Hi, we mould housings and small gears for other firms' appliances, and I want a floor product of our own to put on those lines: a cordless robot mop with a mist humidifier built in. It's for people in flats with tile or laminate who want the dust wiped up every day and the air less dry, and who won't pay much. Think 100,000 a year at the cheap end, so every bought part has to earn its place. Our toolroom does plain two-part moulds well, but moulds with side-moving cores cost us dearly, so one or two at most. Assembly is by hand, with screwdrivers and small presses.

It should scrub with a damp cloth, not just drag one about. It roams at 0.15 m/s or more, gets itself away from walls and furniture, and the cloth reaches the skirting board before the housing does. Keep it under 300 mm across, under 75 mm high so it goes beneath a sofa, and under 1 kg dry. I want 1.5 hours on a charge. The rating plate will say 3.7 V and 5.4 W. It runs on one standard 18650 cell (18.4 mm across, 65 to 67 mm long) that the owner can change with a screwdriver, and charges from our usual 5 V lead with the 3.5 x 1.35 mm barrel plug.

For the mist, at least 25 ml an hour, and an hour from one fill. Filling it and taking the cloth off to wash must need no tools. People will overfill it, so spilt water has to go somewhere harmless.

# The design

**What the floor asks for**

The hard case is a wet cloth on a smooth floor. I allow 220 g for cloth, water and carrier, and 30 g for the body. It balances on its axle with the tank half full, and leans on the pad ring when the tank is full or empty: 25 g of water 73 mm out bears on the ring at 63 mm with 25 × 73 / 63 = 29 g. Lying as a ring from 66 to 112 mm radius, it rubs at a mean radius of 91 mm. With friction of 0.45 it takes 0.25 × 9.81 × 0.45 × 91 = 100 N mm to turn. Whatever turns the cloth must push back on the floor through something else, and only the wheels are left.

**A turning pad, driven by the wheels' own motor**

A towed cloth is simpler, but rubs only at travelling speed, 0.2 m/s. Turned at 31 rpm, the pad adds 0.3 m/s at its mean radius, so I turn it.

The usual drive would be a motor for each wheel, a third for the pad, and bumper switches to tell them about walls. At this price that is too many bought parts. One motor can do it all if both wheels sit on one axle in a turret that swivels freely in the middle. Putting that motor in the turret would twist its leads at every turn, or need slip rings. So it stays in the body and drives the axle through an upright shaft on the turret's centre line. No lead crosses an endless joint.

**Keeping the body from spinning**

The pad's reaction would spin the body round the turret. A pawl on the turret and 36 ratchet teeth in the chassis wall stop that: the turret swivels to the left only, and the reaction goes to the tyres. At 53 mm radius the pawl carries 100 / 53 = 1.9 N.

The tyres run on an 88 mm track. Their outer corners sweep 50.1 mm radius inside ratchet teeth at 52.6 mm, so there is little room to go wider. Without the pad's side, but with a full tank, the robot weighs about 760 g. I count on 700 g of it at the tyres, or 6.9 N, because the body leans a little on the pad ring as the tank fills and empties. At a friction of 0.42 they hold 0.42 × 6.9 × 44 = 128 N mm against the pad's 100, and about 118 once the tank is empty. Two steel bars, 15 mm across and 55 mm long, supply 150 g of that weight. Without them the tyres would hold 100 N mm at best, with nothing left for driving. One bar lies beside the tank, opposite cell and board, to balance the body on its single axle.

**Getting off a wall**

The fringe reaches 17 mm past the shell and touches first. It sticks, and the gearing swings body and turret round inside the pad until the wheels point somewhere free. If the shell itself is held, the turret must swivel alone. The tyres slip at 0.42 × 6.9 × 15 = 43 N mm, and the 2 : 1 crown gear leaves about 22 N mm in the upright shaft to swivel it, or 20 with an empty tank. I estimate that bearing and pawl take 15 to 19, and only if the acetal collar runs in silicone grease. That margin is thin.

**Stacking it under 75 mm**

The 30 mm tyres set the bottom of the stack: turret roof at 32.6 mm, chassis platform at 36, gear case from 45 to 56.4, panel at 61 and mist cap at 65. A motor standing on the platform would put the top of the gear case at 36 + 26.9 + 11.4 = 74 mm, before the panel. It therefore stands on the chassis floor near the rim, flats facing outward, and a flat row of gears leads back to the middle.

**Gears and torque**

The motor is a brushed 260 can giving 1.8 mN m at 6,000 rpm. Module 0.5 gears take it down 16 : 1 to the ring shaft, whose 11-tooth pinion turns 131 teeth on the pad ring, 190 : 1 in all. An idler carries the drive on to the centre shaft and the axle, 48 : 1, which gives 125 rpm and 0.2 m/s.

At 90% a mesh, the pad needs 100 / 190 / 0.73 = 0.72 mN m at the motor. Pushing the pad along costs at most its whole friction of 1.1 N at the tyre, or 1.1 × 15 / 48 / 0.59 = 0.58 mN m. Together that is 1.3 of 1.8. Slipping the tyres at a wall takes about 2.2 mN m for a moment, against some 6 at stall. The controller is to cut a stall after 2 s, but its firmware isn't in the model yet.

Nylon gears run against acetal ones. The 3 mm shafts turn in sintered bronze bushes, and each upright shaft has both its bushes in one moulding.

**The pad ring**

The ring floats 1.2 mm up and down from its working height, so the pad lies on the floor by its own weight and the wheels keep theirs. Four flanged acetal rollers centre it and catch it when the robot is lifted. Two stand in line with the pinion to hold the mesh. The ring's rim carries the fringe's elastic hem and takes knocks before the shell.

**Mist on a watt and a half**

Boiling 25 ml an hour takes 25 × 2,260 / 3,600 = 16 W, three times the whole rating. A piezo mesh disc does 30 ml on 1.5 W, fed by a cotton wick. The tank holds about 50 ml, and the last 9 ml or so lie below the wick's foot. The cap turns 60° and lifts out for filling. An O-ring squeezed from 2 to 1.6 mm seals it.

An overfilled tank spills into its own pocket, which has a kerb and two spouts through the chassis toward the pad. Six more drains empty the chassis floor, and the motor sits behind a 2.4 mm sill.

**Moulds and materials**

At this volume the housings are injection moulded in ABS, which snaps, welds by ultrasound and takes the button's chrome. Walls are mostly 1.6 to 2 mm. Snap tabs stand at the very edge of panel and cover, so the upper mould half can form the barbs from above. Only the wick holder, with side windows and lugs, needs slides. The gears are moulded too. Shafts are cold formed from wire, ballast is sawn bar, contacts are stamped and the flat cloth is die-cut.

**Leads, assembly and service**

Five lead pairs plug into one board under the button: motor, cell, charge socket, switch and mist. The plugs are keyed against reversal but otherwise alike, so a swap can put the cell on the wrong circuit. Before release the headers must differ in their number of pins.

The turret goes up into the chassis and its collar is pressed on from above. Motor and gear case follow, and the last gears are pressed on while both shafts can still be backed by an anvil. Then come ballast, axle, turret cover, contacts, board, shell, cell, pad ring and tank. All 26 screws are 2.6 mm tapping screws.

The pad peels off five hook strips. Behind it, a window in the ring gives access to the cell's door, which has one screw. The mist disc's lead unplugs under the tank cover, so a furred-up cap is changed as one piece.

**Against the brief**

- Size: met, 265 mm over the fringe and 65 mm high.
- Mass: met, about 860 g dry against 1 kg.
- Speed: met, 0.2 m/s at 3.7 V and the motor's rated torque. With 6 mN m at stall its no-load speed is about 8,570 rpm, so at 3.0 V and the 1.3 mN m above it still runs at 8,570 × (3.0 / 3.7 - 1.3 / 6) = 5,100 rpm, or 0.17 m/s. A loss of 0.2 V in fuses, switches and shunt would leave 0.15, so the end of the charge isn't shown until that loss is worked out.
- Run time: met. The 2.6 Ah cell holds 2.6 × 3.7 = 9.6 Wh, which gives 9.6 / 5.4 = 1.8 h at the full rating and 9.6 / 2.4 = 4 h for mopping alone. A cheaper 1.5 Ah cell holds 5.55 Wh and would miss with mist on throughout: 5.55 / 3.9 = 1.4 h before converter losses. 1.5 h at the full 5.4 W takes 8.1 Wh, or 2.2 Ah. The larger cell fits the same bay, but costs more and charges more slowly: at least 2.6 / 0.5 = 5.2 h at the charger's 0.5 A, against 3 h.
- Rating: 3.9 W for motor and mist leaves 1.5 W for losses. To be measured. A stall with the mist on exceeds 5.4 W for up to 2 s.
- Mist: 30 ml/h by the disc's rating and 41 / 30 = 1.4 h a fill. To be tested with the wick.
- Cloth first at the wall, cell and plug sizes, tool-free filling and washing: met. The fringe leads by 17 mm, the cell's bay is 19.6 mm wide with a spring for either length, and the jack is made for that plug.
- Moulds with side cores: met, one.
- Assembly with screwdrivers and small presses: missed. Tank and mist cap need an ultrasonic welder, some leads a soldering iron, the mist socket hot-melt glue and the pad a sewing machine. The line must gain these or the work be sent out; the buyer has still to be asked which.
- Escaping from walls and furniture: to be tested, above all with the shell held. There 20 N mm against 19 proves nothing, and a freer turret bearing, such as a ball thrust race, must be worked out.
- Spills: drained, to be tested. The cell's door, just above the wet pad, has no seal yet and needs one.
- Cost: not costed. It must be before tooling.

Two weak spots remain. Where the tyres grip less than about five sixths as well as the pad, I expect the robot to circle. With an empty tank one tyre already needs about 1.2 N of the 1.3 it holds, so if wet floors grip less than I assume, ballast must be added. And nothing senses a stair edge, so it must be kept off landings. As it could fall on someone, this is a need missed: sensors that stop the motor at an edge must be added and tested before release. Pad and ring hide the floor from 62 mm outward, so the sensors can only look down through the gap round the turret, between 56 and 62 mm, which they'd share with the rollers. There an edge shows at most 62 mm before the axle reaches it, or 0.3 s at 0.2 m/s. Still to be worked out are how many it takes, as the turret may head any way, whether they see dark and wet floors through a splashed window, and how their leads reach the board. The model doesn't have these sensors yet.

design.py (build123d, millimetres) builds the pieces and their assembly, and ends with product, the parts list, where each made piece names the folder of its shop programs. Its other words: bodies: what moves as one, the first standing still; joins: how the copies of a body hold; joints: a tree, each at 0 in the pose drawn; holds_by: the pair that keeps a setting, or hand, or load; stops: copies that meet at the end of a range; couples: gears, screws, belts and cables; followers: pushed along until they touch; rolls: how it runs on the floor; springs: their two ends; cables: drawn only; order: each copy with the way it comes from, and how far; show: about six seconds of the product at work; set: formed after fitting; along: threaded on before the wire is fixed; bends: pressed aside as the other moves; limbs: a latch, tab or flap that bends as part of its piece; yearly: how many are made in a year; spec: the ratings, loads, sizes and flows of such a product; turn: leaves its place by turning; drives: what moves each axis. Part 1 of 3:

FILE: design.py
"""Cordless robot mop with a mist humidifier: one motor turns the pad ring and a bump-and-go wheel turret.

The origin is on the floor under the middle. The mist module lies at +y, the button at -y.
Housings are drawn about the robot's axis at their true heights, small pieces about their own.
"""

import random
from math import acos, atan2, cos, degrees, pi, radians, sin, sqrt, tan

from build123d import *


# Mouldings and their screws
WALL = 2
THIN = 1.6
DRAFT = 1
RIB_DRAFT = 0.6
SHUT_OFF = 3.5  # draft of openings where steel shuts on steel
LEAD_IN = 0.3
SCREW_D = 2.6
PILOT_D = 2.1
PILOT_DEEP = 7.5
CLEAR_D = 3
BOSS_D = 5.8

# Upper shell
BODY_R = 115
SKIRT_R = 115.5
SKIRT_Z = 28
WALL_TOP = 55
RIM_R = 108
RIM_Z = 62
GROOVE_R = 98
DECK_Z = 59.5
DECK_UNDER = DECK_Z - WALL
NOTCH_Y = -16
NOTCH_LONG = 10
NOTCH_DEEP = 2.3
SCOOP_Y = 87
SCOOP_R = 17
TOWER_R = 104  # circle of the shell's screws
TOWER_Z = 48
TOWER_ANGLES = (45, 135, 225, 315)
KERB = 1.3  # keeps spilt water in or out
TROUGH_X = (2, 30)  # holds the mist lead's plug and socket under the cover
TROUGH_Y = 33
TROUGH_WIDE = 8
TROUGH_Z = 56.3
LEAD_HOLE = 7  # at the trough's end; passes a plug
MIST_SOCKET_X = 11
MIST_SOCKET_LONG = 10
DECK_CLIP = (43, -16, 10)  # x, y and heading

# Top panel and snap tabs
PANEL_R = 95
PANEL_Z = 61
PANEL_TAB_R = PANEL_R + 0.05
PANEL_TAB_ANGLES = (0, 55, 125, 180, 235, 305)
TAB_WIDE = 8
TAB_THICK = 1.4
CATCH_Z = 50.5

# Button
BUTTON_Y = -65
KEY_LONG = 31
KEY_WIDE = 13
KEY_Z = 62.8
LAMP_Y = BUTTON_Y + 4.5
SURROUND_LONG = 36
SURROUND_WIDE = 17.5
SURROUND_Z = 62.2
SURROUND_FLANGE = 1
ARM_Z = 52.4  # the button's spring arms
ARM_THICK = 1.2
ANCHOR_Y = -45
ANCHOR_SCREWS = [(-9, ANCHOR_Y), (9, ANCHOR_Y)]
KEY_GAP = 0.3
KEY_SWING = 2.2

# Mist module
COVER_HALF = 36
COVER_FRONT = -6
COVER_CORNER = 21
COVER_GAP = 1
COVER_BACK_R = 96.5
COVER_Z = 64
BEVEL_Z = 60.8
BEVEL_WIDE = 4.6
CAP_Y = 67
CAP_D = 26
CAP_Z = 65
COVER_TAB_Y = 62
POCKET_HALF = 28.5  # tank pocket and all that lies in it
POCKET_FRONT = 41.5
POCKET_BACK = 88
POCKET_CORNER = 9
POCKET_STEP_Y = 58.6
POCKET_STEP_Z = 38.5
POCKET_FLOOR = 22
POCKET_ROUND = 2.6
POCKET_KERB_Z = 61
SPOUTS = [(-24.5, 73), (24.5, 73)]  # an overfilled tank drains through the chassis onto the pad
SPOUT_D = 6.6
SPOUT_BORE = 4
TANK_PLAY = 0.4
TANK_WALL = 1.5
TANK_Z = 54.6
TANK_TOP = TANK_Z + THIN
TANK_GRIP = (-20, 52)
FILLER_D = 12
LUG_R = 7.6
LUG_WIDE = 3.6
TWIST = 60
STOP_THICK = 2.4
VENT = (-14, 48)
VENT_D = 0.8  # so fine that it holds 37 mm of water when the tank is tipped
SEAL_BORE = 19
SEAL_CORD = 2
FLANGE_Z = TANK_TOP + 0.8 * SEAL_CORD
FLANGE_TOP = FLANGE_Z + THIN
CEILING_Z = 62.5
GASKET_D = 19
GASKET_HIGH = 3.4
DISC_D = 16
DISC_THICK = 0.7
DISC_Z = (FLANGE_TOP + CEILING_Z) / 2
GRIP_NECK = 2.9  # strain relief on the disc's lead
GRIP_FLANGE = 6
WICK_D = 8
WICK_LONG = 30
WICK_Z = DISC_Z - DISC_THICK / 2 - WICK_LONG
HOLDER_FOOT = 25
WINDOW_Z = HOLDER_FOOT + 1.2
WINDOW_WIDE = 3
WINDOW_HIGH = 17
WICK_SPRING_Z = WINDOW_Z + 1.2
WICK_SPRING_D = 7
WICK_SPRING_WIRE = 0.35
DIRECTOR = 0.3  # 90 degree ridge of each ultrasonic weld; it is drawn as moulded, before it melts and the seam closes

# Chassis
FLOOR_UNDER = 16
FLOOR_Z = FLOOR_UNDER + WALL
LIP_R = 112.8
LIP_Z = 31
PLATFORM_R = 55.5
PLATFORM_Z = 36
PLATFORM_UNDER = PLATFORM_Z - WALL
DRIVE_ANGLE = 155  # the gear train runs from the middle toward this side
DRIVE = Rot(0, 0, DRIVE_ANGLE)
PORT_Z = 38
PORT_R = 112.1
SOCKET_ANGLE = 201
SWITCH_ANGLE = 213
CLIPS = {"motor": (-72, -18, 18), "charge": (-67, -45, 42), "switch": (-66, -59, 50), "cell": (60, -68, 0)}  # x, y and heading
LEAD_D = 1.3
MIST_LEAD_D = 0.8
PLATFORM_RIBS = [(0, 42), (63, 31), (-63, 31), (180, 44)]  # angle from the gear train, and reach
PLATFORM_RIB_Z = 39.2
DRAIN_D = 6  # one under each slot of the top panel's tabs
SILL_Z = FLOOR_Z + 2.4  # water on the chassis floor stays out of the motor's cradle

# Gear train, greased
MODULE = 0.5
PRESSURE = radians(20)
BACKLASH = 0.1
NYLON_BACKLASH = 0.25  # nylon wheels swell in damp air
SHIFT = 0.2
SMALL_SHIFT = 0.35  # for pinions under 12 teeth
MOTOR_TEETH = 10
FIRST_TEETH = 40
PINION_TEETH = 12
SECOND_TEETH = 48
IDLER_TEETH = 82
CENTRE_TEETH = 72
IDLER_X = MODULE * (CENTRE_TEETH + IDLER_TEETH) / 2
RING_SHAFT_X = IDLER_X + MODULE * (IDLER_TEETH + SECOND_TEETH) / 2
FIRST_X = RING_SHAFT_X + MODULE * (SECOND_TEETH + PINION_TEETH) / 2
MOTOR_X = FIRST_X + MODULE * (FIRST_TEETH + MOTOR_TEETH) / 2
SHAFT_D = 2.98  # runs in 3 mm bushes
PRESS_BORE = 2.9
TENON_D = 2.6  # the end that is fitted last: with its knurl it still passes the bushes
TENON_BORE = 2.52
BUSH_BORE = 3
BUSH_D = 6
BUSH_LONG = 4
BUSH_BOSS = 9.2
BUSH_PROUD = 0.25  # so that the gears' hubs run on the bronze
BUSH_NECK = 4.6  # between the two seats of one moulding
BUSH_FLANGE = (9, 1.5)
HUB_D = 6.4
PIN_D = 2
PIN_LONG = 12
PIN_BORE = 2.15
PIN_Z = 43.3
CASE_UNDER = 45
CASE_FLOOR = CASE_UNDER + THIN
CASE_SPLIT = 51
CASE_TOP = 56.4
CASE_ENDS = ((0, 24), (93, 15.5))  # place and radius of the teardrop's two ends; it keeps its width as far as the idler
CASE_FEET = [(14, 27.9), (14, -27.9), (86, 20.3), (86, -20.3)]
CASE_LUGS = [(-2, 27), (-2, -27), (66, 22.7), (66, -22.7)]
PILOT_PLAY = 0.1  # of the case on the chassis's two bearing towers
SKIRT_LONG = 2.2  # over which it grips them
GEAR_Z = 47.1
TEETH_Z = 0.5  # of the lower row, from its thrust faces
TEETH_TOP = 3.3
WEB_Z = (TEETH_Z + TEETH_TOP) / 2
WEB = 1.5
WELL_Z = 43
RING_SHAFT_Z = 11.4
RING_SHAFT_LONG = 39
RING_PINION_LONG = FLOOR_UNDER - 0.3 - RING_SHAFT_Z
CENTRE_SHAFT_Z = 21.5
CENTRE_SHAFT_LONG = 32.5
CENTRE_GEAR_LONG = CENTRE_SHAFT_Z + CENTRE_SHAFT_LONG - GEAR_Z
MOTOR_PINION_Z = 49.6

# 260 can motor
MOTOR_D = 24.2
MOTOR_FLATS = 18.3
MOTOR_LONG = 26.9
MOTOR_BOSS = 8
MOTOR_SHAFT = 2
MOTOR_Z = FLOOR_Z + MOTOR_LONG
MOTOR_TAG = (-MOTOR_FLATS / 2 - 2.5, 4, 3.5 - MOTOR_LONG)
MOTOR_RPM = 6000

# Turret and wheels
TYRE_D = 30
TYRE_WIDE = 8
RIM_D = 24
RIDGE = 0.8
TYRE_STRETCH = 0.3
TYRE_KEYS = 6
TYRE_KEY_WIDE = 3
HALF_TRACK = 44  # as wide as the platform allows: the tyres bear the pad's reaction
AXLE_Z = TYRE_D / 2
AXLE_LONG = 2 * HALF_TRACK + TYRE_WIDE
TURRET_R = 37
TURRET_TOP = 32.6
TURRET_SOLE = 2.7
TURRET_RIB_X = 20
SEAT_X = 37.2  # the axle bushes' flanges lie against this face
SEAT_THICK = BUSH_LONG - BUSH_FLANGE[1]
SEAT_WIDE = 13
WHEEL_HUB = SEAT_X + BUSH_FLANGE[1] + 0.1 - HALF_TRACK
WHEEL_GRIP = 5.5
TURRET_SCREWS = [(0, 24), (0, -24)]
TURRET_BOSS_Z = AXLE_Z - 1.5
THRUST_Z = 33.2
SPIGOT_D = 9.2
SPIGOT_TOP = GEAR_Z - BUSH_PROUD
COLLAR_D = 12
COLLAR_PLAY = 0.12  # once it is pressed on; the collar and the thrust face under it run in silicone grease
COLLAR_SWELL = 0.08  # by which the spigot and its bush widen it
COLLAR_FLANGE = 15
BEARING_D = 16
BEARING_TOP = 44.2
COLLAR_TOP = 46
TURRET_BUSH_Z = 27.6
CROWN_MODULE = 0.7
CROWN_TEETH = 26
AXLE_PINION_TEETH = 13
CROWN_RIM = CROWN_MODULE * CROWN_TEETH / 2 + 1.15
CROWN_X = -12

# Ratchet in the platform's wall: the turret swivels only to the left, so that the pad turns and not the body
RATCHET_TEETH = 36
RATCHET_R = 53.7
RATCHET_DEEP = 1.1
PAWL = Rot(0, 0, 90)  # on the turret, between the wheels
PAWL_TIP_ANGLE = -33
PAWL_Z = AXLE_Z + PILOT_DEEP
PAWL_HIGH = 2.6
PAWL_LEAF = 0.9
PAWL_PRELOAD = 0.3
PAWL_SCREW = (45, -6)
PAWL_PEG = (45, 6)
PEG_D = 2.4

# Pad ring and rollers
RING_MODULE = 1
RING_TEETH = 131
RING_PINION_TEETH = 11
RING_BORE_R = 62.3
RING_Z = 7  # underside of the hub
PLATE_Z = 5
PLATE_TOP = PLATE_Z + THIN
RING_R = 117.8  # the rim that carries the pad's hem, and takes knocks before the shell
RING_RIM = 1.2
RING_RIM_Z = 27.5
HEM_BEAD = (0.7, 22.3)  # height and level of the bead that the hem is drawn over
RING_FLOAT = 1.2  # up and down: the pad lies on the floor by its own weight, and the wheels carry the body
BEAD_Z = FLOOR_UNDER - RING_FLOAT
ACCESS_D = 6.2
WINDOW_R = (67.3, 103)  # the cell's door comes out through this window
WINDOW_ANGLE = 72
ROLLER_D = 10.5
ROLLER_LIP = 1.5
ROLLER_R = RING_BORE_R - ROLLER_D / 2 - 0.1
ROLLER_ANGLES = [DRIVE_ANGLE + a for a in (0, 90, 180, 270)]  # two lie in line with the pinion, and keep the mesh within 0.2
ROLLER_FLANGE = 1.5
ROLLER_Z = RING_Z - RING_FLOAT - ROLLER_FLANGE
JOURNAL_D = 5.4
JOURNAL_PLAY = 0.16
JOURNAL_Z = ROLLER_Z + 2.4
STRIP_R = 84
STRIP_SIZE = (32, 48)
STRIP_CORNER = 3
STRIP_ANGLES = (30, 90, 150, 210, 330)

# Pad
PILE_THICK = 3
BACKING_THICK = 1
STRIP_THICK = 1
PAD_R = 112
PAD_HOLE_R = 66
HEM_Z = 31
TUFTS = 150  # to a row
TUFT_D = 4.4
TUFT_LONG = 10
TUFT_ROWS = [(114.5, 3.4, 8), (117.5, 6.5, -5), (120, 9.5, -10), (121.8, 13, -6), (122.4, 16.5, 2), (122.4, 20, 10), (122, 23.5, 18), (120.8, 26.3, 14), (119.8, 28.6, 16)]  # radius, height, rise

BAR_D = 15
BAR_LONG = 55
BAR_OFFSET = 35
BAR_ANGLE = 125
BAR_SHIFT = 10.5
TRIM_BAR = (40, 28)  # the second lies beside the tank, so that the body stands level on its axle with the tank half full
BARS = [DRIVE * Rot(0, 0, BAR_ANGLE) * Pos(BAR_OFFSET, BAR_SHIFT), Pos(TRIM_BAR)]
SADDLES = (-17, -7, 10.6)  # along the first bar
TRIM_SADDLES = (-23, 5)
TRIM_STOP = 6.5
CLAMP_Z = PLATFORM_Z + BAR_D
CLAMP_SCREWS = [(-31, 7.5), (-31, -7.5)]

# Cell bay for an 18650 (IEC 61960): flat tops of 65 and button tops to 67
CELL_D = 18.4
CELL_LONG = 65
BAY_Y = -80
BAY_HALF = 37.4
BAY_WIDE = 19.6
CELL_Z = FLOOR_Z + CELL_D / 2
BAY_ROOF = CELL_Z + CELL_D / 2 + 0.3
BAY_TOP = BAY_ROOF + WALL
DOOR_Z = FLOOR_UNDER - THIN
DOOR_SCREW_X = 45
DOOR_SLIDE = 3.2
CONTACT_THICK = 0.4
CONTACT_WIDE = 12
CONTACT_TAG = 3
CONTACT_RADIUS = 0.6
CONTACT_TAIL = 4
DIMPLE_D = 2.6  # reaches the cap of a flat-top cell at one end, and seats the spring at the other
DIMPLE_HIGH = 1.4
CELL_X = BAY_HALF - CONTACT_THICK - DIMPLE_HIGH - CELL_LONG  # its minus end
CELL_SPRING_X = CONTACT_THICK - BAY_HALF
CELL_SPRING_D = 7
CELL_SPRING_WIRE = 0.7
CELL_SPRING_FREE = 11  # presses with 8 N

# Main board
BOARD_LONG = 70
BOARD_WIDE = 38
BOARD_THICK = 1.6
BOARD_CORNER = 2
BOARD_Y = -68
BOARD_Z = 41
BOARD_TOP = BOARD_Z + BOARD_THICK
BOARD_SCREWS = [(-20, 6), (20, 6)]
HEADERS = {"motor": (-31, 13), "charge": (-31, 4), "switch": (-31, -5), "mist": (31, 13), "cell": (31, -5)}
HEADER_PITCH = 2  # JST PH
HEADER_HIGH = 6
PLUG_TOP = 8
PLUG_WIDE = 5.9
PLUG_THICK = 4.5
THERMISTOR = (7.5, -12)  # its legs; they slope through the bay's roof and lay the bead on the cell
THERMISTOR_PITCH = 2.54
THERMISTOR_REACH = 8
BEAD_D = 2.4
TACT_HIGH = 5
TACT_TRAVEL = 0.25

# Charge socket for a 3.5 x 1.35 barrel plug, and power switch
SOCKET_NECK = 8
SOCKET_FLATS = 7.3
SOCKET_LONG = 12
SOCKET_TAGS = 2.6
SWITCH_LONG = 12.7
SWITCH_HIGH = 6.9
SWITCH_DEEP = 8
SWITCH_TRAVEL = 4
SWITCH_PITCH = 4.7
SWITCH_PIN = 3.2

CUT = Mode.SUBTRACT
STANDING = (Align.CENTER, Align.CENTER, Align.MIN)
HANGING = (Align.CENTER, Align.CENTER, Align.MAX)


def lean(height, angle=DRAFT):
    return abs(height) * tan(radians(angle))


def polar(r, angle):
    return r * cos(angle), r * sin(angle)


def around(angles, radius=0):
    return [Rot(0, 0, a) * Pos(radius, 0) for a in angles]


def section(*points):
    """An outline of (x, z) points, upright through the axis."""
    return Face(Wire.make_polygon([(x, 0, z) for x, z in points]))


def rounded(outline, radius, *corners):
    """The upright outline with the corners at these (x, z) rounded."""
    return outline.fillet_2d(radius, [outline.vertices().sort_by_distance((x, 0, z))[0] for x, z in corners])


def turned(*points):
    return Solid.revolve(section(*points), 360, Axis.Z)


def oblong(x0, x1, y0, y1, corner=0):
    with BuildSketch() as outline:
        with Locations(((x0 + x1) / 2, (y0 + y1) / 2)):
            if corner:
                RectangleRounded(x1 - x0, y1 - y0, corner)
            else:
                Rectangle(x1 - x0, y1 - y0)
    return outline.face()


def stadium(long, wide, y=0):
    with BuildSketch() as outline:
        with Locations((0, y)):
            SlotOverall(long, wide)
    return outline.face()


def drafted(outline, wide_z, narrow_z, angle=DRAFT):
    """The outline at wide_z, drawn up or down to narrow_z with draft."""
    rise = (0, 0, abs(narrow_z - wide_z))
    solid = Solid.extrude_taper(outline, rise, angle) if angle else Solid.extrude(outline, rise)
    return Pos(0, 0, wide_z) * (solid if narrow_z > wide_z else solid.mirror(Plane.XY))


def stud(d, tip_z, root_z, angle=RIB_DRAFT):
    """A round boss or core pin, d across at its tip."""
    return turned((0, tip_z), (d / 2, tip_z), (d / 2 + lean(root_z - tip_z, angle), root_z), (0, root_z))


def pilot(mouth_z, end_z):
    """The hole for a tapping screw, with its lead-in."""
    way = 1 if end_z > mouth_z else -1
    return turned((0, mouth_z), (SCREW_D / 2, mouth_z), (PILOT_D / 2, mouth_z + way * 0.5), (PILOT_D / 2 - lean(abs(end_z - mouth_z) - 0.5, RIB_DRAFT), end_z), (0, end_z))


def bore(d, z0, z1, angle=0):
    """A bore with a lead-in at both mouths, d across at z0; with an angle it widens toward z1."""
    r0, r1 = d / 2, d / 2 + (z1 - z0 - 2 * LEAD_IN) * tan(radians(angle))
    return turned((0, z0), (r0 + LEAD_IN, z0), (r0, z0 + LEAD_IN), (r1, z1 - LEAD_IN), (r1 + LEAD_IN, z1), (0, z1))


def bush_seats(low_z, high_z, neck_draft):
    """Two press seats for sintered bushes, with their mouths at these heights, and the shaft's way between them."""
    r, neck, lower, upper = BUSH_D / 2 - 0.03, BUSH_NECK / 2, low_z + BUSH_LONG, high_z - BUSH_LONG
    flare = lean(upper - lower, RIB_DRAFT) * neck_draft / 2
    return turned((0, low_z), (r + LEAD_IN, low_z), (r, low_z + 1.2), (r, lower), (neck - flare, lower), (neck + flare, upper), (r, upper), (r, high_z - 1.2), (r + LEAD_IN, high_z), (0, high_z))


def fork(lead_d, root_z, top_z):
    """Two prongs that pinch a pair of wires running along y."""
    return [drafted(oblong(side * (lead_d + 0.75) - 0.8, side * (lead_d + 0.75) + 0.8, -2, 2), root_z, top_z, RIB_DRAFT) for side in (1, -1)]


def arch(wide, centre_z, open_z, x0, x1):
    """A round-ended slot through a wall from x0 to x1, open toward open_z."""
    with BuildPart() as slot:
        with BuildSketch(Plane.YZ.offset(x0)):
            with BuildLine():
                flare, way = lean(open_z - centre_z, SHUT_OFF), 1 if open_z > centre_z else -1
                Polyline((-wide / 2, centre_z), (-wide / 2 - flare, open_z), (wide / 2 + flare, open_z), (wide / 2, centre_z))
                ThreePointArc((wide / 2, centre_z), (0, centre_z - way * wide / 2), (-wide / 2, centre_z))
            make_face()
        extrude(amount=x1 - x0, dir=(1, 0, 0))
    return slot.part


# Gear teeth


def involute(angle):
    return tan(angle) - angle


def half_tooth(teeth, module, shift, r):
    """Half the angle that a tooth takes at radius r, without backlash."""
    base = module * teeth / 2 * cos(PRESSURE)
    return (pi / 2 + 2 * shift * tan(PRESSURE)) / teeth + involute(PRESSURE) - involute(acos(min(base / r, 1)))


def spur(teeth, module, shift=0, backlash=BACKLASH, inset=0):
    """The outline of an involute gear with a tooth on +x."""
    pitch = module * teeth / 2
    root, tip = pitch + module * (shift - 1.25) - inset, pitch + module * (shift + 0.9) - inset
    start = max(root, pitch * cos(PRESSURE))
    flank = [(r, half_tooth(teeth, module, shift, r) - (backlash / 4 + inset) / pitch) for r in (start, (start + tip) / 2, tip)]
    edges = []
    for k in range(teeth):
        at = 2 * pi * k / teeth
        up, down = ([polar(r, at + side * a) for r, a in flank] for side in (-1, 1))
        feet = [polar(root, at - flank[0][1]), polar(root, at + flank[0][1]), polar(root, at + 2 * pi / teeth - flank[0][1])]
        edges += [Edge.make_three_point_arc(*up), Edge.make_line(up[2], down[2]), Edge.make_three_point_arc(*down[::-1]), Edge.make_line(feet[1], feet[2])]
        if start > root:
            edges += [Edge.make_line(feet[0], up[0]), Edge.make_line(down[0], feet[1])]
    return Face(Wire(edges))


def half_pitch(teeth):
    return Rot(0, 0, 180 / teeth)


# Shell, panel and button


def rim_slice(y, tilt, outer, inner, low_z, inner_r):
    """A cut across the rim at y, between two depths under its skin."""
    def skin(depth):
        knee = depth * tan(pi / 8)
        return [(SKIRT_R - depth, low_z), (BODY_R - depth, WALL_TOP - knee), (RIM_R - knee, RIM_Z - depth), (inner_r, RIM_Z - depth)]
    return Wire.make_polygon([(sqrt(r * r - y * y), y + tilt * lean(1) * (RIM_Z - z), z) for r, z in skin(outer) + skin(inner)[::-1]])


def tank_shape(grow, floor_z, top_z):
    """The two-level form of the tank pocket, grown or shrunk all round."""
    spread = grow - (DECK_Z - top_z) * lean(1)
    with BuildPart() as shape:
        add(drafted(pocket_outline(spread), top_z, floor_z))
        add(drafted(oblong(-50, 50, 0, POCKET_STEP_Y - grow), 10, POCKET_STEP_Z - grow), mode=CUT)
        fillet(shape.faces().sort_by(Axis.Z)[0].edges(), POCKET_ROUND + POCKET_FLOOR - floor_z)
    return shape.part


def barb_line(ramp):
    root, tip = (0.35, -0.5) if ramp else (-0.15, -0.15)
    return [(0, DECK_Z), (0.1, CATCH_Z + root), (0.95, CATCH_Z + tip)]


def snap_tab(ramp):
    """A tab that hangs from the deck's level with its barb toward +x; ramp lets it be pulled out again."""
    foot = CATCH_Z - 3
    with BuildPart() as tab:
        extrude(section((-TAB_THICK, DECK_Z), *barb_line(ramp), (0.9, CATCH_Z - 1), (0, foot), (0.15 - TAB_THICK, foot)), TAB_WIDE, both=True)
        add(drafted(oblong(-3, 3, -TAB_WIDE / 2, TAB_WIDE / 2), DECK_Z, foot, SHUT_OFF), mode=Mode.INTERSECT)
    return tab.part


PANEL_TABS = around(PANEL_TAB_ANGLES, PANEL_TAB_R)
COVER_TABS = [Pos(0, COVER_TAB_Y) * place for place in around((0, 180), COVER_HALF)]


def port_openings():
    return [Rot(0, 0, SWITCH_ANGLE) * drafted(oblong(PORT_R - 1, SKIRT_R + 2, -5.8, 5.8), SKIRT_Z, PORT_Z + 3, SHUT_OFF), Rot(0, 0, SOCKET_ANGLE) * arch(11, PORT_Z, SKIRT_Z, PORT_R - 1, SKIRT_R + 2)]


def pocket_outline(grow):
    return oblong(-POCKET_HALF - grow, POCKET_HALF + grow, POCKET_FRONT - grow, POCKET_BACK + grow, POCKET_CORNER + grow)


def trough_outline(grow):
    return oblong(TROUGH_X[0] - grow, TROUGH_X[1] + grow, TROUGH_Y - TROUGH_WIDE / 2 - grow, TROUGH_Y + TROUGH_WIDE / 2 + grow, 1 + grow)


def make_shell():
    half = TAB_WIDE / 2 + 0.4
    with BuildPart() as shell:
        revolve(section((SKIRT_R, SKIRT_Z), (BODY_R, WALL_TOP), (RIM_R, RIM_Z), (GROOVE_R, RIM_Z), (GROOVE_R - 0.1, DECK_Z), (0, DECK_Z), (0, DECK_UNDER),
                        (GROOVE_R + WALL - 0.1, DECK_UNDER), (GROOVE_R + WALL, RIM_Z - WALL), (RIM_R - 0.8, RIM_Z - WALL), (BODY_R - WALL, WALL_TOP - 0.8), (SKIRT_R - WALL, SKIRT_Z)))
        # saw-tooth notches in the rim, with the wall stepped in behind them
        backing = Solid.make_loft([rim_slice(NOTCH_Y + WALL, -1, 1, WALL + 1.2 * NOTCH_DEEP, SKIRT_Z, GROOVE_R + 1), rim_slice(NOTCH_Y - NOTCH_LONG - WALL, 1, 1, WALL - 0.4, SKIRT_Z, GROOVE_R + 1)], True)
        notch = Solid.make_loft([rim_slice(NOTCH_Y, -1, -2, NOTCH_DEEP, SKIRT_Z - 1, GROOVE_R - 1), rim_slice(NOTCH_Y - NOTCH_LONG - 1, 1, -2, -0.2, SKIRT_Z - 1, GROOVE_R - 1)], True)
        add([backing, backing.mirror(Plane.YZ)])
        add([notch, notch.mirror(Plane.YZ)], mode=CUT)
        # finger scoop behind the tank cover
        with BuildSketch(Plane.XY.offset(DECK_UNDER)):
            with Locations((0, SCOOP_Y)):
                Circle(SCOOP_R - 0.5)
            Circle(GROOVE_R + 0.5, mode=CUT)
        extrude(amount=RIM_Z - WALL - DECK_UNDER)
        with Locations((0, SCOOP_Y, DECK_Z)):
            Cone(SCOOP_R - 2.5, SCOOP_R + 0.5, RIM_Z - DECK_Z + 0.5, align=STANDING, mode=CUT)
        # tank pocket with its kerb and drain spouts
        add(tank_shape(1.8, POCKET_FLOOR - 1.8, DECK_UNDER))
        add(drafted(pocket_outline(KERB), DECK_Z, POCKET_KERB_Z))
        with Locations(*SPOUTS):
            add(stud(SPOUT_D, FLOOR_UNDER + 0.3, POCKET_FLOOR + 1.5))
        add(tank_shape(0, POCKET_FLOOR, POCKET_KERB_Z), mode=CUT)
        with Locations(*SPOUTS):
            add(stud(SPOUT_BORE, FLOOR_UNDER + 0.3, POCKET_FLOOR + POCKET_ROUND), mode=CUT)
        # trough for the mist lead's socket, with two ribs that place it, a hole for its lead and a fork under the deck
        add(drafted(trough_outline(KERB), DECK_UNDER, TROUGH_Z - KERB))
        add(drafted(trough_outline(KERB), DECK_Z, DECK_Z + 0.8))
        add(drafted(trough_outline(0), DECK_Z + 0.8, TROUGH_Z), mode=CUT)
        with Locations(*[Pos(MIST_SOCKET_X + MIST_SOCKET_LONG / 2, TROUGH_Y) * place for place in around((90, 270))]):
            add(drafted(oblong(PLUG_WIDE / 2 + 0.1, TROUGH_WIDE / 2 + 0.3, -3, 3), TROUGH_Z, DECK_Z, RIB_DRAFT))
        add(drafted(oblong(TROUGH_X[1] - LEAD_HOLE - 0.3, TROUGH_X[1] - 0.3, TROUGH_Y - LEAD_HOLE / 2, TROUGH_Y + LEAD_HOLE / 2, 1), TROUGH_Z, TROUGH_Z - KERB), mode=CUT)
        with Locations(Pos(DECK_CLIP[:2]) * Rot(0, 0, DECK_CLIP[2])):
            add(fork(MIST_LEAD_D, DECK_UNDER, DECK_UNDER - 3.5))
        # ribs that keep the ballast down in a fall
        with Locations(*[bar * Pos(0, -side * 14.5) for bar, side in zip(BARS, (1, -1))]):
            add(drafted(oblong(-0.7, 0.7, -3.5, 3.5), DECK_UNDER, CLAMP_Z + 0.4, RIB_DRAFT))
        # slots and catches for the snap tabs
        with Locations(*PANEL_TABS, *COVER_TABS):
            add(drafted(oblong(0.35, 1.85, -half, half), DECK_UNDER, CATCH_Z, RIB_DRAFT))
            add(drafted(oblong(-TAB_THICK - 1.2, 0.35, -half, half), DECK_UNDER, DECK_Z, 0), mode=CUT)
        # button opening, with a rebate for the surround's flange
        add(drafted(stadium(KEY_LONG + 2, KEY_WIDE + 2, BUTTON_Y), DECK_UNDER, DECK_Z, 0), mode=CUT)
        add(drafted(stadium(SURROUND_LONG + 4, SURROUND_WIDE + 4, BUTTON_Y), DECK_Z, DECK_Z - SURROUND_FLANGE, 0), mode=CUT)
        with Locations(*ANCHOR_SCREWS):
            add(stud(BOSS_D, ARM_Z + ARM_THICK, DECK_UNDER))
            add(pilot(ARM_Z + ARM_THICK, DECK_Z), mode=CUT)
        # screw bosses
        with Locations(*around(TOWER_ANGLES, TOWER_R)):
            add(stud(BOSS_D - 0.4, TOWER_Z, RIM_Z - WALL))
            add(pilot(TOWER_Z, RIM_Z - WALL), mode=CUT)
        # openings for the charge socket and the power switch in the far wall, and a rib that holds the switch down
        with Locations(Rot(0, 0, SWITCH_ANGLE)):
            add(drafted(oblong(PORT_R - 9, RIM_R - 1, -0.7, 0.7), RIM_Z - WALL, PORT_Z + SWITCH_HIGH / 2 + 0.15, RIB_DRAFT))
        add(port_openings(), mode=CUT)
    return shell.part


def cover_outline(inset):
    return oblong(inset - COVER_HALF, COVER_HALF - inset, COVER_FRONT + inset, 150 - inset, COVER_CORNER - inset)


def make_top_panel():
    with BuildPart() as panel:
        revolve(section((0, DECK_Z), (PANEL_R, DECK_Z), (PANEL_R, PANEL_Z - 0.3), (PANEL_R - 0.3, PANEL_Z), (0, PANEL_Z)))
        add(drafted(cover_outline(-COVER_GAP), DECK_Z, PANEL_Z, 0), mode=CUT)
        add(drafted(stadium(SURROUND_LONG + 0.4, SURROUND_WIDE + 0.4, BUTTON_Y), DECK_Z, PANEL_Z, 0), mode=CUT)
        with Locations(*PANEL_TABS):
            add(snap_tab(ramp=False))
    return panel.part


def make_button_surround():
    with BuildPart() as surround:
        with BuildSketch(Plane.XY.offset(-SURROUND_FLANGE)):
            SlotOverall(SURROUND_LONG + 3, SURROUND_WIDE + 3)  # flange under the panel
        extrude(amount=SURROUND_FLANGE)
        with BuildSketch():
            SlotOverall(SURROUND_LONG, SURROUND_WIDE)
        extrude(amount=SURROUND_Z - DECK_Z)
        fillet(surround.edges().group_by(Axis.Z)[-1], 0.6)
        add(drafted(stadium(KEY_LONG + 1, KEY_WIDE + 1), -SURROUND_FLANGE, SURROUND_Z - DECK_Z), mode=CUT)
    return surround.part


def make_button():
    spread = 2 * lean(KEY_Z - ARM_Z, RIB_DRAFT)
    anchor = ANCHOR_Y - BUTTON_Y
    with BuildPart() as button:
        add(drafted(stadium(KEY_LONG + spread, KEY_WIDE + spread), ARM_Z, KEY_Z, RIB_DRAFT))
        fillet(button.edges().group_by(Axis.Z)[-1], 0.5)
        # two spring arms and their anchor bar
        with BuildSketch(Plane.XY.offset(ARM_Z)):
            with Locations(*[(x, anchor / 2) for x, y in ANCHOR_SCREWS]):
                Rectangle(2.6, anchor)
            with Locations((0, anchor)):
                SlotOverall(2 * ANCHOR_SCREWS[1][0] + 7, 7)
            with Locations(*[(x, anchor) for x, y in ANCHOR_SCREWS]):
                Circle(CLEAR_D / 2, mode=CUT)
        extrude(amount=ARM_THICK)
        add(drafted(stadium(KEY_LONG - 2.4, KEY_WIDE - 2.4), ARM_Z, KEY_Z - 1.5, RIB_DRAFT), mode=CUT)
        # stem onto the switch, and the rib that braces it
        add(stud(2.6, BOARD_TOP + TACT_HIGH + KEY_GAP, KEY_Z - 1.5))
        add(drafted(oblong(0.6 - KEY_LONG / 2, KEY_LONG / 2 - 0.6, -0.55, 0.55), KEY_Z - 1.5, ARM_Z + 0.5, RIB_DRAFT))
        with Locations((0, LAMP_Y - BUTTON_Y - 0.2, KEY_Z)):
            Cylinder(0.75, 1.5, align=HANGING, mode=CUT)
    return button.part


# Mist module


def cover_shape(inset, knee_z, top_z):
    back = COVER_BACK_R - inset
    with BuildPart() as shape:
        add(drafted(cover_outline(inset), DECK_Z, knee_z, 0))
        add(drafted(cover_outline(inset), knee_z, top_z, degrees(atan2(BEVEL_WIDE, COVER_Z - BEVEL_Z))))
        revolve(section((0, DECK_Z), (back, DECK_Z), (back - 0.1, top_z - 0.6), (back - 0.7, top_z), (0, top_z)), mode=Mode.INTERSECT)
    return shape.part


def nail_notch():
    return drafted(oblong(-8, 8, COVER_BACK_R - 4, COVER_BACK_R + 2), DECK_Z, DECK_Z + 1.8, SHUT_OFF)


def make_tank_cover():
    with BuildPart() as cover:
        add(cover_shape(0, BEVEL_Z, COVER_Z))
        add(cover_shape(TAB_THICK, BEVEL_Z - 0.9, COVER_Z - 1.5), mode=CUT)
        with Locations((0, CAP_Y, COVER_Z)):
            Cylinder(CAP_D / 2 + 0.4, 2, align=HANGING, mode=CUT)
        # nail notch, snap tabs and the ribs that hold the tank down
        add(nail_notch(), mode=CUT)
        with Locations(*COVER_TABS):
            add(snap_tab(ramp=True))
        with Locations((-20, CAP_Y), (20, CAP_Y)):
            add(drafted(oblong(-0.55, 0.55, -6, 6), COVER_Z - 1.5, TANK_TOP + 0.05, RIB_DRAFT))
    return cover.part


def make_tank_cup():
    with BuildPart() as cup:
        add(tank_shape(-TANK_PLAY, POCKET_FLOOR, TANK_Z - DIRECTOR))
        add(tank_shape(-TANK_PLAY - TANK_WALL, POCKET_FLOOR + TANK_WALL, TANK_Z - DIRECTOR), mode=CUT)
    return cup.part


def tank_outline(inset):
    inset += TANK_PLAY + lean(DECK_Z - TANK_Z)
    return oblong(inset - POCKET_HALF, POCKET_HALF - inset, POCKET_FRONT + inset, POCKET_BACK - inset, POCKET_CORNER - inset)


def make_tank_top():
    ridge, crest = TANK_TOP + 1, TANK_Z - DIRECTOR
    inner, outer = SEAL_BORE / 2 + 0.1, SEAL_BORE / 2 + SEAL_CORD + 0.65  # the O-ring is stretched on, and stays when the cap is off
    with BuildPart() as top:
        extrude(Pos(0, 0, TANK_Z) * tank_outline(0), THIN)
        with BuildSketch(Plane.XY.offset(TANK_Z)):  # tongue that locates the weld, and the energy director all round it
            add(tank_outline(TANK_WALL + 0.1))
            add(tank_outline(TANK_WALL + 1.2), mode=CUT)
        extrude(amount=-1.5)
        add(drafted(tank_outline(TANK_WALL / 2 - DIRECTOR - 0.05), TANK_Z, crest, 45) - drafted(tank_outline(TANK_WALL / 2 + 0.05), crest, TANK_Z, 45))
        with Locations((0, CAP_Y)):
            add(turned((inner - 1.1, TANK_TOP), (inner, TANK_TOP), (inner, ridge), (inner - 1.1, ridge)))
            add(turned((outer, TANK_TOP), (outer + 1.1, TANK_TOP), (outer + 1.1, ridge), (outer, ridge)))
        with BuildSketch(Plane.XY.offset(TANK_Z)):  # filler hole with the bayonet's keyways
            with Locations((0, CAP_Y)):
                Rectangle(2 * LUG_R + 2, LUG_WIDE + 0.6, rotation=TWIST)
                Circle(LUG_R + 0.4, mode=Mode.INTERSECT)
                Circle(FILLER_D / 2)
            with Locations(VENT):
                Circle(VENT_D / 2)
        extrude(amount=THIN, mode=CUT)
        with Locations(TANK_GRIP):  # fin to lift the tank by
            add(drafted(oblong(-0.7, 0.7, -7, 7), TANK_TOP, CEILING_Z - 0.5))
        # stops at both ends of the twist
        with Locations(*[Pos(0, CAP_Y) * place for place in around((0, 180))]):
            add(drafted(oblong(FILLER_D / 2 + 0.1, LUG_R + 1, -LUG_WIDE / 2 - STOP_THICK, -LUG_WIDE / 2), TANK_Z, TANK_Z - 1.8, 0))
            add(Rot(0, 0, TWIST) * drafted(oblong(FILLER_D / 2 + 0.1, LUG_R + 1, LUG_WIDE / 2 + 0.3, LUG_WIDE / 2 + 0.3 + STOP_THICK), TANK_Z, TANK_Z - 1.8, 0))
    return top.part


def lead_notch():
    """The way out for the neck of the lead's strain relief"""
    return drafted(oblong(-1.6, 1.6, -CAP_D / 2 - 1, 2.5 - CAP_D / 2), FLANGE_TOP, DISC_Z + 0.9, SHUT_OFF)


def make_mist_cap():
    r, seam, foot = CAP_D / 2, CAP_D / 2 - 0.75, FLANGE_TOP + DIRECTOR
    director = [(seam + DIRECTOR + 0.05, foot), (seam + 0.05, FLANGE_TOP), (seam - 0.05, FLANGE_TOP), (seam - DIRECTOR - 0.05, foot)]
    with BuildPart() as cap:
        revolve(section((2.5, CEILING_Z), (2.6, CEILING_Z + 1.2), (3.9, CEILING_Z + 1.3), (4, CAP_Z), (r - 0.1, CAP_Z), (r, foot), *director, (r - 1.5, foot), (r - 1.55, CEILING_Z)))
        fillet(cap.edges().group_by(Axis.Z)[-1], 1)
        add(lead_notch(), mode=CUT)
    return cap.part


def wick_bore():
    return turned((0, HOLDER_FOOT), (WICK_D / 2 + 0.15, HOLDER_FOOT), (WICK_D / 2 + 0.5, FLANGE_TOP), (0, FLANGE_TOP))


def make_wick_holder():
    r, tube = CAP_D / 2, FILLER_D / 2 - 0.3
    seat = GASKET_D / 2 + 0.3
    with BuildPart() as holder:
        revolve(section((0, HOLDER_FOOT), (tube - 0.35, HOLDER_FOOT), (tube, FLANGE_Z), (r, FLANGE_Z), (r, FLANGE_TOP), (r - 1.65, FLANGE_TOP), (r - 1.7, FLANGE_TOP + 1.8), (seat, FLANGE_TOP + 1.8),
                        (seat, FLANGE_TOP), (0, FLANGE_TOP)))
        add(wick_bore(), mode=CUT)
        # bayonet lugs, each with a ramp on the edge that leads
        with BuildPart():
            with BuildSketch(Plane.YZ.offset(tube - 0.6)):
                Polygon((-LUG_WIDE / 2, TANK_Z - THIN), (LUG_WIDE / 2, TANK_Z - THIN), (LUG_WIDE / 2, TANK_Z), (1.3 - LUG_WIDE / 2, TANK_Z), (-LUG_WIDE / 2, TANK_Z - 0.6), align=None)
            lug = extrude(amount=3)
            add(Rot(0, 0, 180) * lug)
            add(stud(2 * LUG_R, TANK_Z - THIN, TANK_Z, 0), mode=Mode.INTERSECT)
        # water windows, and the notch for the flange of the lead's strain relief
        with BuildSketch(Plane.YZ):
            with Locations((0, WINDOW_Z + WINDOW_HIGH / 2)):
                RectangleRounded(WINDOW_WIDE, WINDOW_HIGH, 0.3)
        extrude(amount=tube + 1, both=True, mode=CUT)
        add(drafted(oblong(-GRIP_FLANGE / 2 - 0.1, GRIP_FLANGE / 2 + 0.1, -r, 1 - seat), FLANGE_TOP, CEILING_Z, 0), mode=CUT)
    return holder.part


def make_wick_plug():
    """Pulls out of the holder's foot for a new wick; two nubs catch in the water windows"""
    r, foot = WICK_D / 2 + 0.3, HOLDER_FOOT - 1
    with BuildPart() as plug:
        revolve(section((1.5, foot), (FILLER_D / 2 - 0.4, foot), (FILLER_D / 2 - 0.4, HOLDER_FOOT), (r, HOLDER_FOOT), (r, WICK_SPRING_Z - LEAD_IN), (r - LEAD_IN, WICK_SPRING_Z), (1.5, WICK_SPRING_Z)))
        with Locations(*around((0, 180))):
            add(Pos(0, 0.3 - WINDOW_WIDE / 2) * Solid.extrude(section((r - 1, WINDOW_Z), (r + 0.5, WINDOW_Z), (r + 0.5, WINDOW_Z + 0.5), (r - 0.3, WICK_SPRING_Z), (r - 1, WICK_SPRING_Z)), (0, WINDOW_WIDE - 0.6, 0)))
    return plug.part


def make_disc_gasket():
    r, half, groove = GASKET_D / 2, GASKET_HIGH / 2, DISC_THICK / 2
    with BuildPart() as gasket:
        revolve(section((5.5, -half), (r, -half), (r, half), (5.5, half), (5.5, groove), (DISC_D / 2, groove), (DISC_D / 2, -groove), (5.5, -groove)))
        add(drafted(oblong(-1.3, 1.3, -r - 1, -6.6), -groove, half, 0), mode=CUT)  # way out for the lead
    return gasket.part


def make_mist_disc():
    with BuildPart() as disc:
        Cylinder(DISC_D / 2, DISC_THICK)
        with Locations((0, 0, DISC_THICK / 2)):
            Cylinder(3.9, DISC_THICK - 0.1, align=HANGING, mode=CUT)  # the mesh lies bare inside the piezo ring
    return disc.part


def make_lead_grip():
    """Moulded on the disc's lead; its flange is shut in behind the cap's skirt, so that no pull reaches the solder"""
    inner, outer = -GASKET_D / 2 - 0.1, 1.95 - CAP_D / 2
    with BuildPart() as grip:
        add(drafted(oblong(-GRIP_FLANGE / 2, GRIP_FLANGE / 2, outer, inner), FLANGE_TOP, CEILING_Z - 0.05, 0))
        add(drafted(oblong(-GRIP_NECK / 2, GRIP_NECK / 2, -CAP_D / 2 - 3, outer), FLANGE_TOP, DISC_Z + 0.9, 0))
        with BuildSketch(Plane.XZ):
            with Locations((0, DISC_Z)):
                SlotOverall(2 * MIST_LEAD_D + 0.2, MIST_LEAD_D)
        extrude(amount=CAP_D, mode=CUT)
    return grip.part


def make_wick():
    with BuildPart() as wick:
        Cylinder(WICK_D / 2, WICK_LONG, align=STANDING)
    return wick.part


def coil(d, wire, long):
    """A coil spring at its fitted length, drawn as a tube."""
    with BuildPart() as spring:
        with BuildSketch():
            Circle(d / 2)
            Circle(d / 2 - wire, mode=CUT)
        extrude(amount=long)
    return spring.part


def make_wick_spring():
    return coil(WICK_SPRING_D, WICK_SPRING_WIRE, WICK_Z - WICK_SPRING_Z)


def make_cap_seal():
    with BuildPart() as seal:
        Torus((SEAL_BORE + SEAL_CORD) / 2, SEAL_CORD / 2)
    return seal.part


# Chassis


def can_outline(grow):
    """The motor's can, with its flats toward +x and -x."""
    with BuildSketch() as outline:
        Circle(MOTOR_D / 2 + grow)
        Rectangle(MOTOR_FLATS + 2 * grow, 2 * MOTOR_D, mode=Mode.INTERSECT)
    return outline.face()


def screw_post(places, root_z, top_z):
    """Posts for tapping screws; tall ones are cored out from below."""
    with Locations(*places):
        add(stud(BOSS_D, top_z, root_z))
        add(pilot(top_z, top_z - PILOT_DEEP), mode=CUT)
        if top_z - root_z > PILOT_DEEP + 3:
            add(stud(3, top_z - PILOT_DEEP - 1.2, root_z - WALL), mode=CUT)


def bay_outline(grow):
    return oblong(-BAY_HALF - grow, BAY_HALF + grow, BAY_Y - BAY_WIDE / 2 - grow, BAY_Y + BAY_WIDE / 2 + grow, max(grow, 0))


def lip_reliefs():
    """Room for the wall behind the shell's notches."""
    return [Pos(side * (LIP_R - 2), NOTCH_Y - 4) * drafted(oblong(-6, 6, -10, 9), LIP_Z, SKIRT_Z - 0.5, SHUT_OFF) for side in (1, -1)]


def door_notch():
    return drafted(oblong(-BAY_HALF - WALL - 0.4, 1 - BAY_HALF, BAY_Y - 5.2, BAY_Y + 5.2), FLOOR_UNDER, FLOOR_Z + 1.8, SHUT_OFF)


def ratchet_outline():
    """Saw teeth whose steep faces look to the left; one of them stands at the pawl's tip."""
    pitch = 2 * pi / RATCHET_TEETH
    corners = [polar(r, k * pitch) for k in range(RATCHET_TEETH) for r in (RATCHET_R - RATCHET_DEEP, RATCHET_R)]
    return PAWL * Rot(0, 0, PAWL_TIP_ANGLE - 0.3) * Face(Wire.make_polygon([(x, y, 0) for x, y in corners]))


def saddles(bar, places, root_z):
    with Locations(*[bar * Pos(0, along) for along in places]):
        add(drafted(oblong(-BAR_D / 2 - 6, BAR_D / 2 + 6, -WALL / 2, WALL / 2), root_z, PLATFORM_Z + 8.5, RIB_DRAFT))
        add(arch(BAR_D + 0.3, PLATFORM_Z + BAR_D / 2 + 0.15, CLAMP_Z, -WALL, WALL).rotate(Axis.Z, 90), mode=CUT)

def make_chassis():
    with BuildPart() as chassis:
        inner, lip, drum = RATCHET_R - WALL, (LIP_R - WALL, FLOOR_Z), (PLATFORM_R, FLOOR_Z)
        tray = section((0, PLATFORM_UNDER), (inner, PLATFORM_UNDER), (inner, FLOOR_UNDER), (LIP_R - 1.3, FLOOR_UNDER), (LIP_R - 0.25, FLOOR_UNDER + 1), (LIP_R, LIP_Z - 0.5), (LIP_R - 0.5, LIP_Z),
                       (LIP_R - 1.7, LIP_Z), lip, drum, (PLATFORM_R - 0.3, PLATFORM_Z - 1), (PLATFORM_R - 1.3, PLATFORM_Z), (0, PLATFORM_Z))
        revolve(rounded(tray, 0.8, lip, drum))
        # the second ballast bar reaches past the platform: its saddles, and a web with its far stop, stand on the floor
        saddles(BARS[1], TRIM_SADDLES, FLOOR_Z)
        with Locations(BARS[1] * Pos(0, BAR_LONG / 2)):
            add(drafted(oblong(-WALL / 2, WALL / 2, -BAR_LONG / 2, TRIM_STOP), FLOOR_Z, PLATFORM_Z, RIB_DRAFT))
            add(drafted(oblong(-WALL / 2, WALL / 2, 0, TRIM_STOP), FLOOR_Z, PLATFORM_Z + 7, RIB_DRAFT))
        add(drafted(ratchet_outline(), FLOOR_UNDER, PLATFORM_UNDER, RIB_DRAFT), mode=CUT)
        add(lip_reliefs(), mode=CUT)
        # drains, and holes for the tank pocket's spouts
        with Locations(*around(PANEL_TAB_ANGLES, PANEL_R - 1)):
            add(stud(DRAIN_D, FLOOR_UNDER, FLOOR_Z), mode=CUT)
        with Locations(*SPOUTS):
            add(stud(SPOUT_D + 1.6, FLOOR_UNDER, FLOOR_Z), mode=CUT)
        # tower of the turret's bearing, and that of the ring shaft with both its bushes; their tops locate the gear case
        add(stud(BEARING_D, BEARING_TOP, PLATFORM_Z))
        add(stud(BEARING_D, THRUST_Z, PLATFORM_UNDER))
        for angle, reach in PLATFORM_RIBS:
            add(DRIVE * Rot(0, 0, angle) * drafted(oblong(COLLAR_D / 2 + 1, reach, -0.7, 0.7), PLATFORM_Z, PLATFORM_RIB_Z, RIB_DRAFT))
        add(bore(COLLAR_D + COLLAR_PLAY, THRUST_Z, BEARING_TOP, RIB_DRAFT), mode=CUT)
        with Locations(DRIVE * Pos(RING_SHAFT_X, 0)):
            add(stud(BUSH_BOSS, WELL_Z - BUSH_PROUD, FLOOR_Z))
            add(bush_seats(FLOOR_UNDER, WELL_Z, -1), mode=CUT)
        # journals of the guide rollers, under the platform's wall
        with Locations(*around(ROLLER_ANGLES, ROLLER_R)):
            add(stud(JOURNAL_D + 1, FLOOR_UNDER - 1, FLOOR_UNDER))
            add(turned((0, JOURNAL_Z), (JOURNAL_D / 2 - 0.3, JOURNAL_Z), (JOURNAL_D / 2, JOURNAL_Z + 0.3), (JOURNAL_D / 2, FLOOR_UNDER - 1), (0, FLOOR_UNDER - 1)))
            add(pilot(JOURNAL_Z, FLOOR_UNDER), mode=CUT)
        # motor cradle, cut down to a sill at the flats for the terminals and closed below against splashes
        with Locations(DRIVE * Pos(MOTOR_X, 0)):
            add(drafted(can_outline(1.7), FLOOR_Z, FLOOR_Z + 12, RIB_DRAFT))
            add(drafted(can_outline(0.3), FLOOR_Z + 12, FLOOR_Z, RIB_DRAFT), mode=CUT)
            add(drafted(oblong(-11.4, 11.4, -6.5, 6.5), FLOOR_Z + 12, SILL_Z), mode=CUT)
            add(stud(MOTOR_BOSS + 3.6, FLOOR_UNDER - 1.4, FLOOR_UNDER))
            add(stud(MOTOR_BOSS + 0.6, FLOOR_UNDER - 0.1, FLOOR_Z), mode=CUT)
        # saddles of the first ballast bar, and the bars' stops on the platform
        saddles(BARS[0], SADDLES, PLATFORM_Z)
        with Locations(*[bar * Pos(-1.5, end * (BAR_LONG / 2 + 2.6)) for bar, end in ((BARS[0], 1), (BARS[0], -1), (BARS[1], -1))]):
            add(drafted(oblong(-1.2, 1.2, -2.4, 2.4), PLATFORM_Z - 1, PLATFORM_Z + 7, RIB_DRAFT))
        screw_post([DRIVE * Pos(p) for p in CASE_FEET[:2]], PLATFORM_Z, CASE_UNDER)
        screw_post([DRIVE * Pos(p) for p in CASE_FEET[2:]], FLOOR_Z, CASE_UNDER)
        screw_post([DRIVE * Pos(p) for p in CLAMP_SCREWS], PLATFORM_Z, CLAMP_Z)
        screw_post([Pos(x, BOARD_Y + y) for x, y in BOARD_SCREWS], FLOOR_Z, BOARD_Z)
        # towers for the shell's screws
        with Locations(*around(TOWER_ANGLES, TOWER_R)):
            add(stud(8.8, TOWER_Z, FLOOR_Z))
            add(stud(5.6, TOWER_Z - THIN, FLOOR_UNDER), mode=CUT)
            add(stud(CLEAR_D, TOWER_Z - THIN, TOWER_Z, 0), mode=CUT)
        # cell bay, open below, with slots for the contacts and the thermistor, a notch with a kerb for the door's tab and a boss for its screw
        add(drafted(oblong(-BAY_HALF - 5.4 - KERB, -BAY_HALF, BAY_Y - 6 - KERB, BAY_Y + 6 + KERB), FLOOR_Z, FLOOR_Z + 4))
        add(drafted(oblong(-BAY_HALF - 5.4, -BAY_HALF, BAY_Y - 6, BAY_Y + 6), FLOOR_Z + 4, FLOOR_Z), mode=CUT)
        add(drafted(bay_outline(WALL), FLOOR_Z, BAY_TOP, RIB_DRAFT))
        add(drafted(bay_outline(lean(BAY_ROOF - FLOOR_UNDER, RIB_DRAFT)), FLOOR_UNDER, BAY_ROOF, RIB_DRAFT), mode=CUT)
        with Locations(*[Pos(0, BAY_Y) * place for place in around((0, 180), BAY_HALF)]):
            add(drafted(oblong(-1, 0, -CONTACT_TAG / 2 - 0.1, CONTACT_TAG / 2 + 0.1), BAY_ROOF, BAY_TOP, 0), mode=CUT)
        with Locations((THERMISTOR[0] - THERMISTOR_REACH, BOARD_Y + THERMISTOR[1])):
            add(drafted(oblong(-2.5, 6, -2.2, 2.2, 1), BAY_ROOF, BAY_TOP, 0), mode=CUT)
        add(door_notch(), mode=CUT)
        with Locations((DOOR_SCREW_X, BAY_Y)):
            add(stud(BOSS_D, FLOOR_UNDER + PILOT_DEEP + 1.2, FLOOR_Z))
            add(pilot(FLOOR_UNDER, FLOOR_UNDER + PILOT_DEEP), mode=CUT)
        # forked wall for the charge socket and a tray for the power switch
        with Locations(Rot(0, 0, SOCKET_ANGLE)):
            add(drafted(oblong(PORT_R - WALL - 0.2, PORT_R + 0.2, -7.5, 7.5), FLOOR_Z, PORT_Z + 5.5, RIB_DRAFT))
            add(arch(SOCKET_FLATS + 0.2, PORT_Z - 0.35, PORT_Z + 6, PORT_R - 4, PORT_R + 2), mode=CUT)
        with Locations(Rot(0, 0, SWITCH_ANGLE)):
            front, half, top = PORT_R - WALL, SWITCH_LONG / 2, PORT_Z + SWITCH_HIGH / 2
            add(drafted(oblong(front - SWITCH_DEEP - 1.9, PORT_R + 0.1, -half - 1.9, half + 1.9), FLOOR_Z, top, RIB_DRAFT))
            add(drafted(oblong(front - SWITCH_DEEP - 0.2, front + 0.2, -half - 0.2, half + 0.2), top, FLOOR_Z, RIB_DRAFT), mode=CUT)
            add(drafted(oblong(front - SWITCH_DEEP - 1, front + 1, -0.75, 0.75), FLOOR_Z, PORT_Z - SWITCH_HIGH / 2, RIB_DRAFT))
            add(drafted(oblong(front - 1, PORT_R + 2, -4.6, 4.6), top, PORT_Z - 2), mode=CUT)
            add(drafted(oblong(front - SWITCH_DEEP - 3, front - 1, -half + 0.5, half - 0.5), top, PORT_Z - 1.5), mode=CUT)
        # forks that clip the leads
        with Locations(*[Pos(x, y) * Rot(0, 0, heading) for x, y, heading in CLIPS.values()]):
            add(fork(LEAD_D, FLOOR_Z, FLOOR_Z + 8))
    return chassis.part


def make_ballast_bar():
    with BuildPart() as bar:
        Cylinder(BAR_D / 2, BAR_LONG, rotation=(90, 0, 0))
    return bar.part


def make_ballast_clamp():
    corners = [(Rot(0, 0, BAR_ANGLE) * Pos(across, along)).position for across, along in ((20, 1), (BAR_OFFSET + 5, 1), (BAR_OFFSET + 5, 24))]
    with BuildPart() as clamp:
        with BuildSketch():
            Polygon(*[(p.X, p.Y) for p in corners], *[(p.X, -p.Y) for p in corners[::-1]], align=None)
            Circle(CASE_ENDS[0][1] + 1, mode=CUT)
            with Locations(*CLAMP_SCREWS):
                Circle(CLEAR_D / 2, mode=CUT)
        extrude(amount=WALL)
        fillet(clamp.edges().filter_by(Axis.Z).filter_by(lambda e: e.center().X < -18), 2)
    return clamp.part


def make_cell_door():
    heel = -BAY_HALF - 1.5
    with BuildPart() as door:
        with BuildSketch(Plane.XY.offset(DOOR_Z)):
            add(oblong(heel, BAY_HALF + 2.5, -BAY_WIDE / 2 - 2, BAY_WIDE / 2 + 2, 1.5))
            with Locations((DOOR_SCREW_X - 3, 0)):
                SlotCenterToCenter(6, 8)
            with Locations((DOOR_SCREW_X, 0)):
                Circle(CLEAR_D / 2, mode=CUT)
        extrude(amount=THIN)
        add(drafted(oblong(-28, 28, -0.6, 0.6), FLOOR_UNDER, FLOOR_Z, 0))  # the cell lies on this rib
        with Locations((0, BAY_WIDE / 2 - 0.7), (0, 0.7 - BAY_WIDE / 2)):
            add(drafted(oblong(-28, 28, -0.6, 0.6), FLOOR_UNDER, FLOOR_Z + 0.8, 0))
        tab = FLOOR_Z + 0.05
        with BuildPart():  # tab that hooks over the chassis floor
            extrude(section((heel + 0.05, FLOOR_UNDER), (heel + 1.5, FLOOR_UNDER), (heel + 1.45, tab + 1.4), (heel - 3, tab + 1.4), (heel - 3, tab + 0.4), (heel - 2, tab), (heel + 0.05, tab)), 5, both=True)
            add(drafted(oblong(heel - 5, heel + 5, -4.6, 4.6), FLOOR_UNDER, tab + 1.4), mode=Mode.INTERSECT)
    return door.part


def contact_line(folded):
    """The contact's middle line in (x, z), from the end of its tag to its lower edge; +x is toward the cell."""
    x, foot = CONTACT_THICK / 2, CELL_Z - CONTACT_WIDE / 2
    if folded:
        return [(x + CONTACT_TAIL, BAY_TOP + x), (x, BAY_TOP + x), (x, foot)]
    return [(x, BAY_TOP + x + CONTACT_TAIL - (2 - pi / 2) * (CONTACT_RADIUS + x)), (x, foot)]


def make_cell_contact(folded=True):
    """A plate that lies against the bay's end wall, and hangs by its folded tag."""
    line = contact_line(folded)
    with BuildPart() as contact:
        with BuildSketch(Plane.XZ):
            with BuildLine():
                FilletPolyline(*line, radius=CONTACT_RADIUS + CONTACT_THICK / 2) if folded else Line(*line)
            trace(line_width=CONTACT_THICK)
        extrude(amount=CONTACT_WIDE / 2, both=True)
        with Locations((0, CONTACT_TAG / 2 + 3, BAY_ROOF), (0, -CONTACT_TAG / 2 - 3, BAY_ROOF)):  # shoulders under the bay's roof
            Box(20, 6, 10, align=STANDING, mode=CUT)
        for x, mode in ((CONTACT_THICK, Mode.ADD), (0, CUT)):
            with Locations(Pos(x, 0, CELL_Z) * Rot(0, 90, 0)):
                Cone(DIMPLE_D / 2 + DIMPLE_HIGH, DIMPLE_D / 2, DIMPLE_HIGH, align=STANDING, mode=mode)
    return contact.part


def make_cell_spring():
    return coil(CELL_SPRING_D, CELL_SPRING_WIRE, CELL_X - CELL_SPRING_X)


def make_cell():
    """Its flat plus cap is at the top."""
    with BuildPart() as cell:
        Cylinder(CELL_D / 2, CELL_LONG, align=STANDING)
        chamfer(cell.edges().filter_by(GeomType.CIRCLE), 0.4)
    return cell.part


def make_thermistor():
    bead = Vector(-THERMISTOR_REACH, 0, CELL_Z + CELL_D / 2 + BEAD_D / 2 - BOARD_Z)
    with BuildPart() as thermistor:
        with Locations(bead):
            Sphere(BEAD_D / 2)
        for side in (1, -1):
            y = side * THERMISTOR_PITCH / 2
            with BuildLine() as leg:
                FilletPolyline((0, y, BOARD_THICK + 0.8), (0, y, -1.1), bead + (0, side * 0.4, 0), radius=0.7)
            with BuildSketch(Plane.XY.offset(BOARD_THICK + 0.8)):
                with Locations((0, y)):
                    Circle(0.2)
            sweep(path=leg.line)
    return thermistor.part
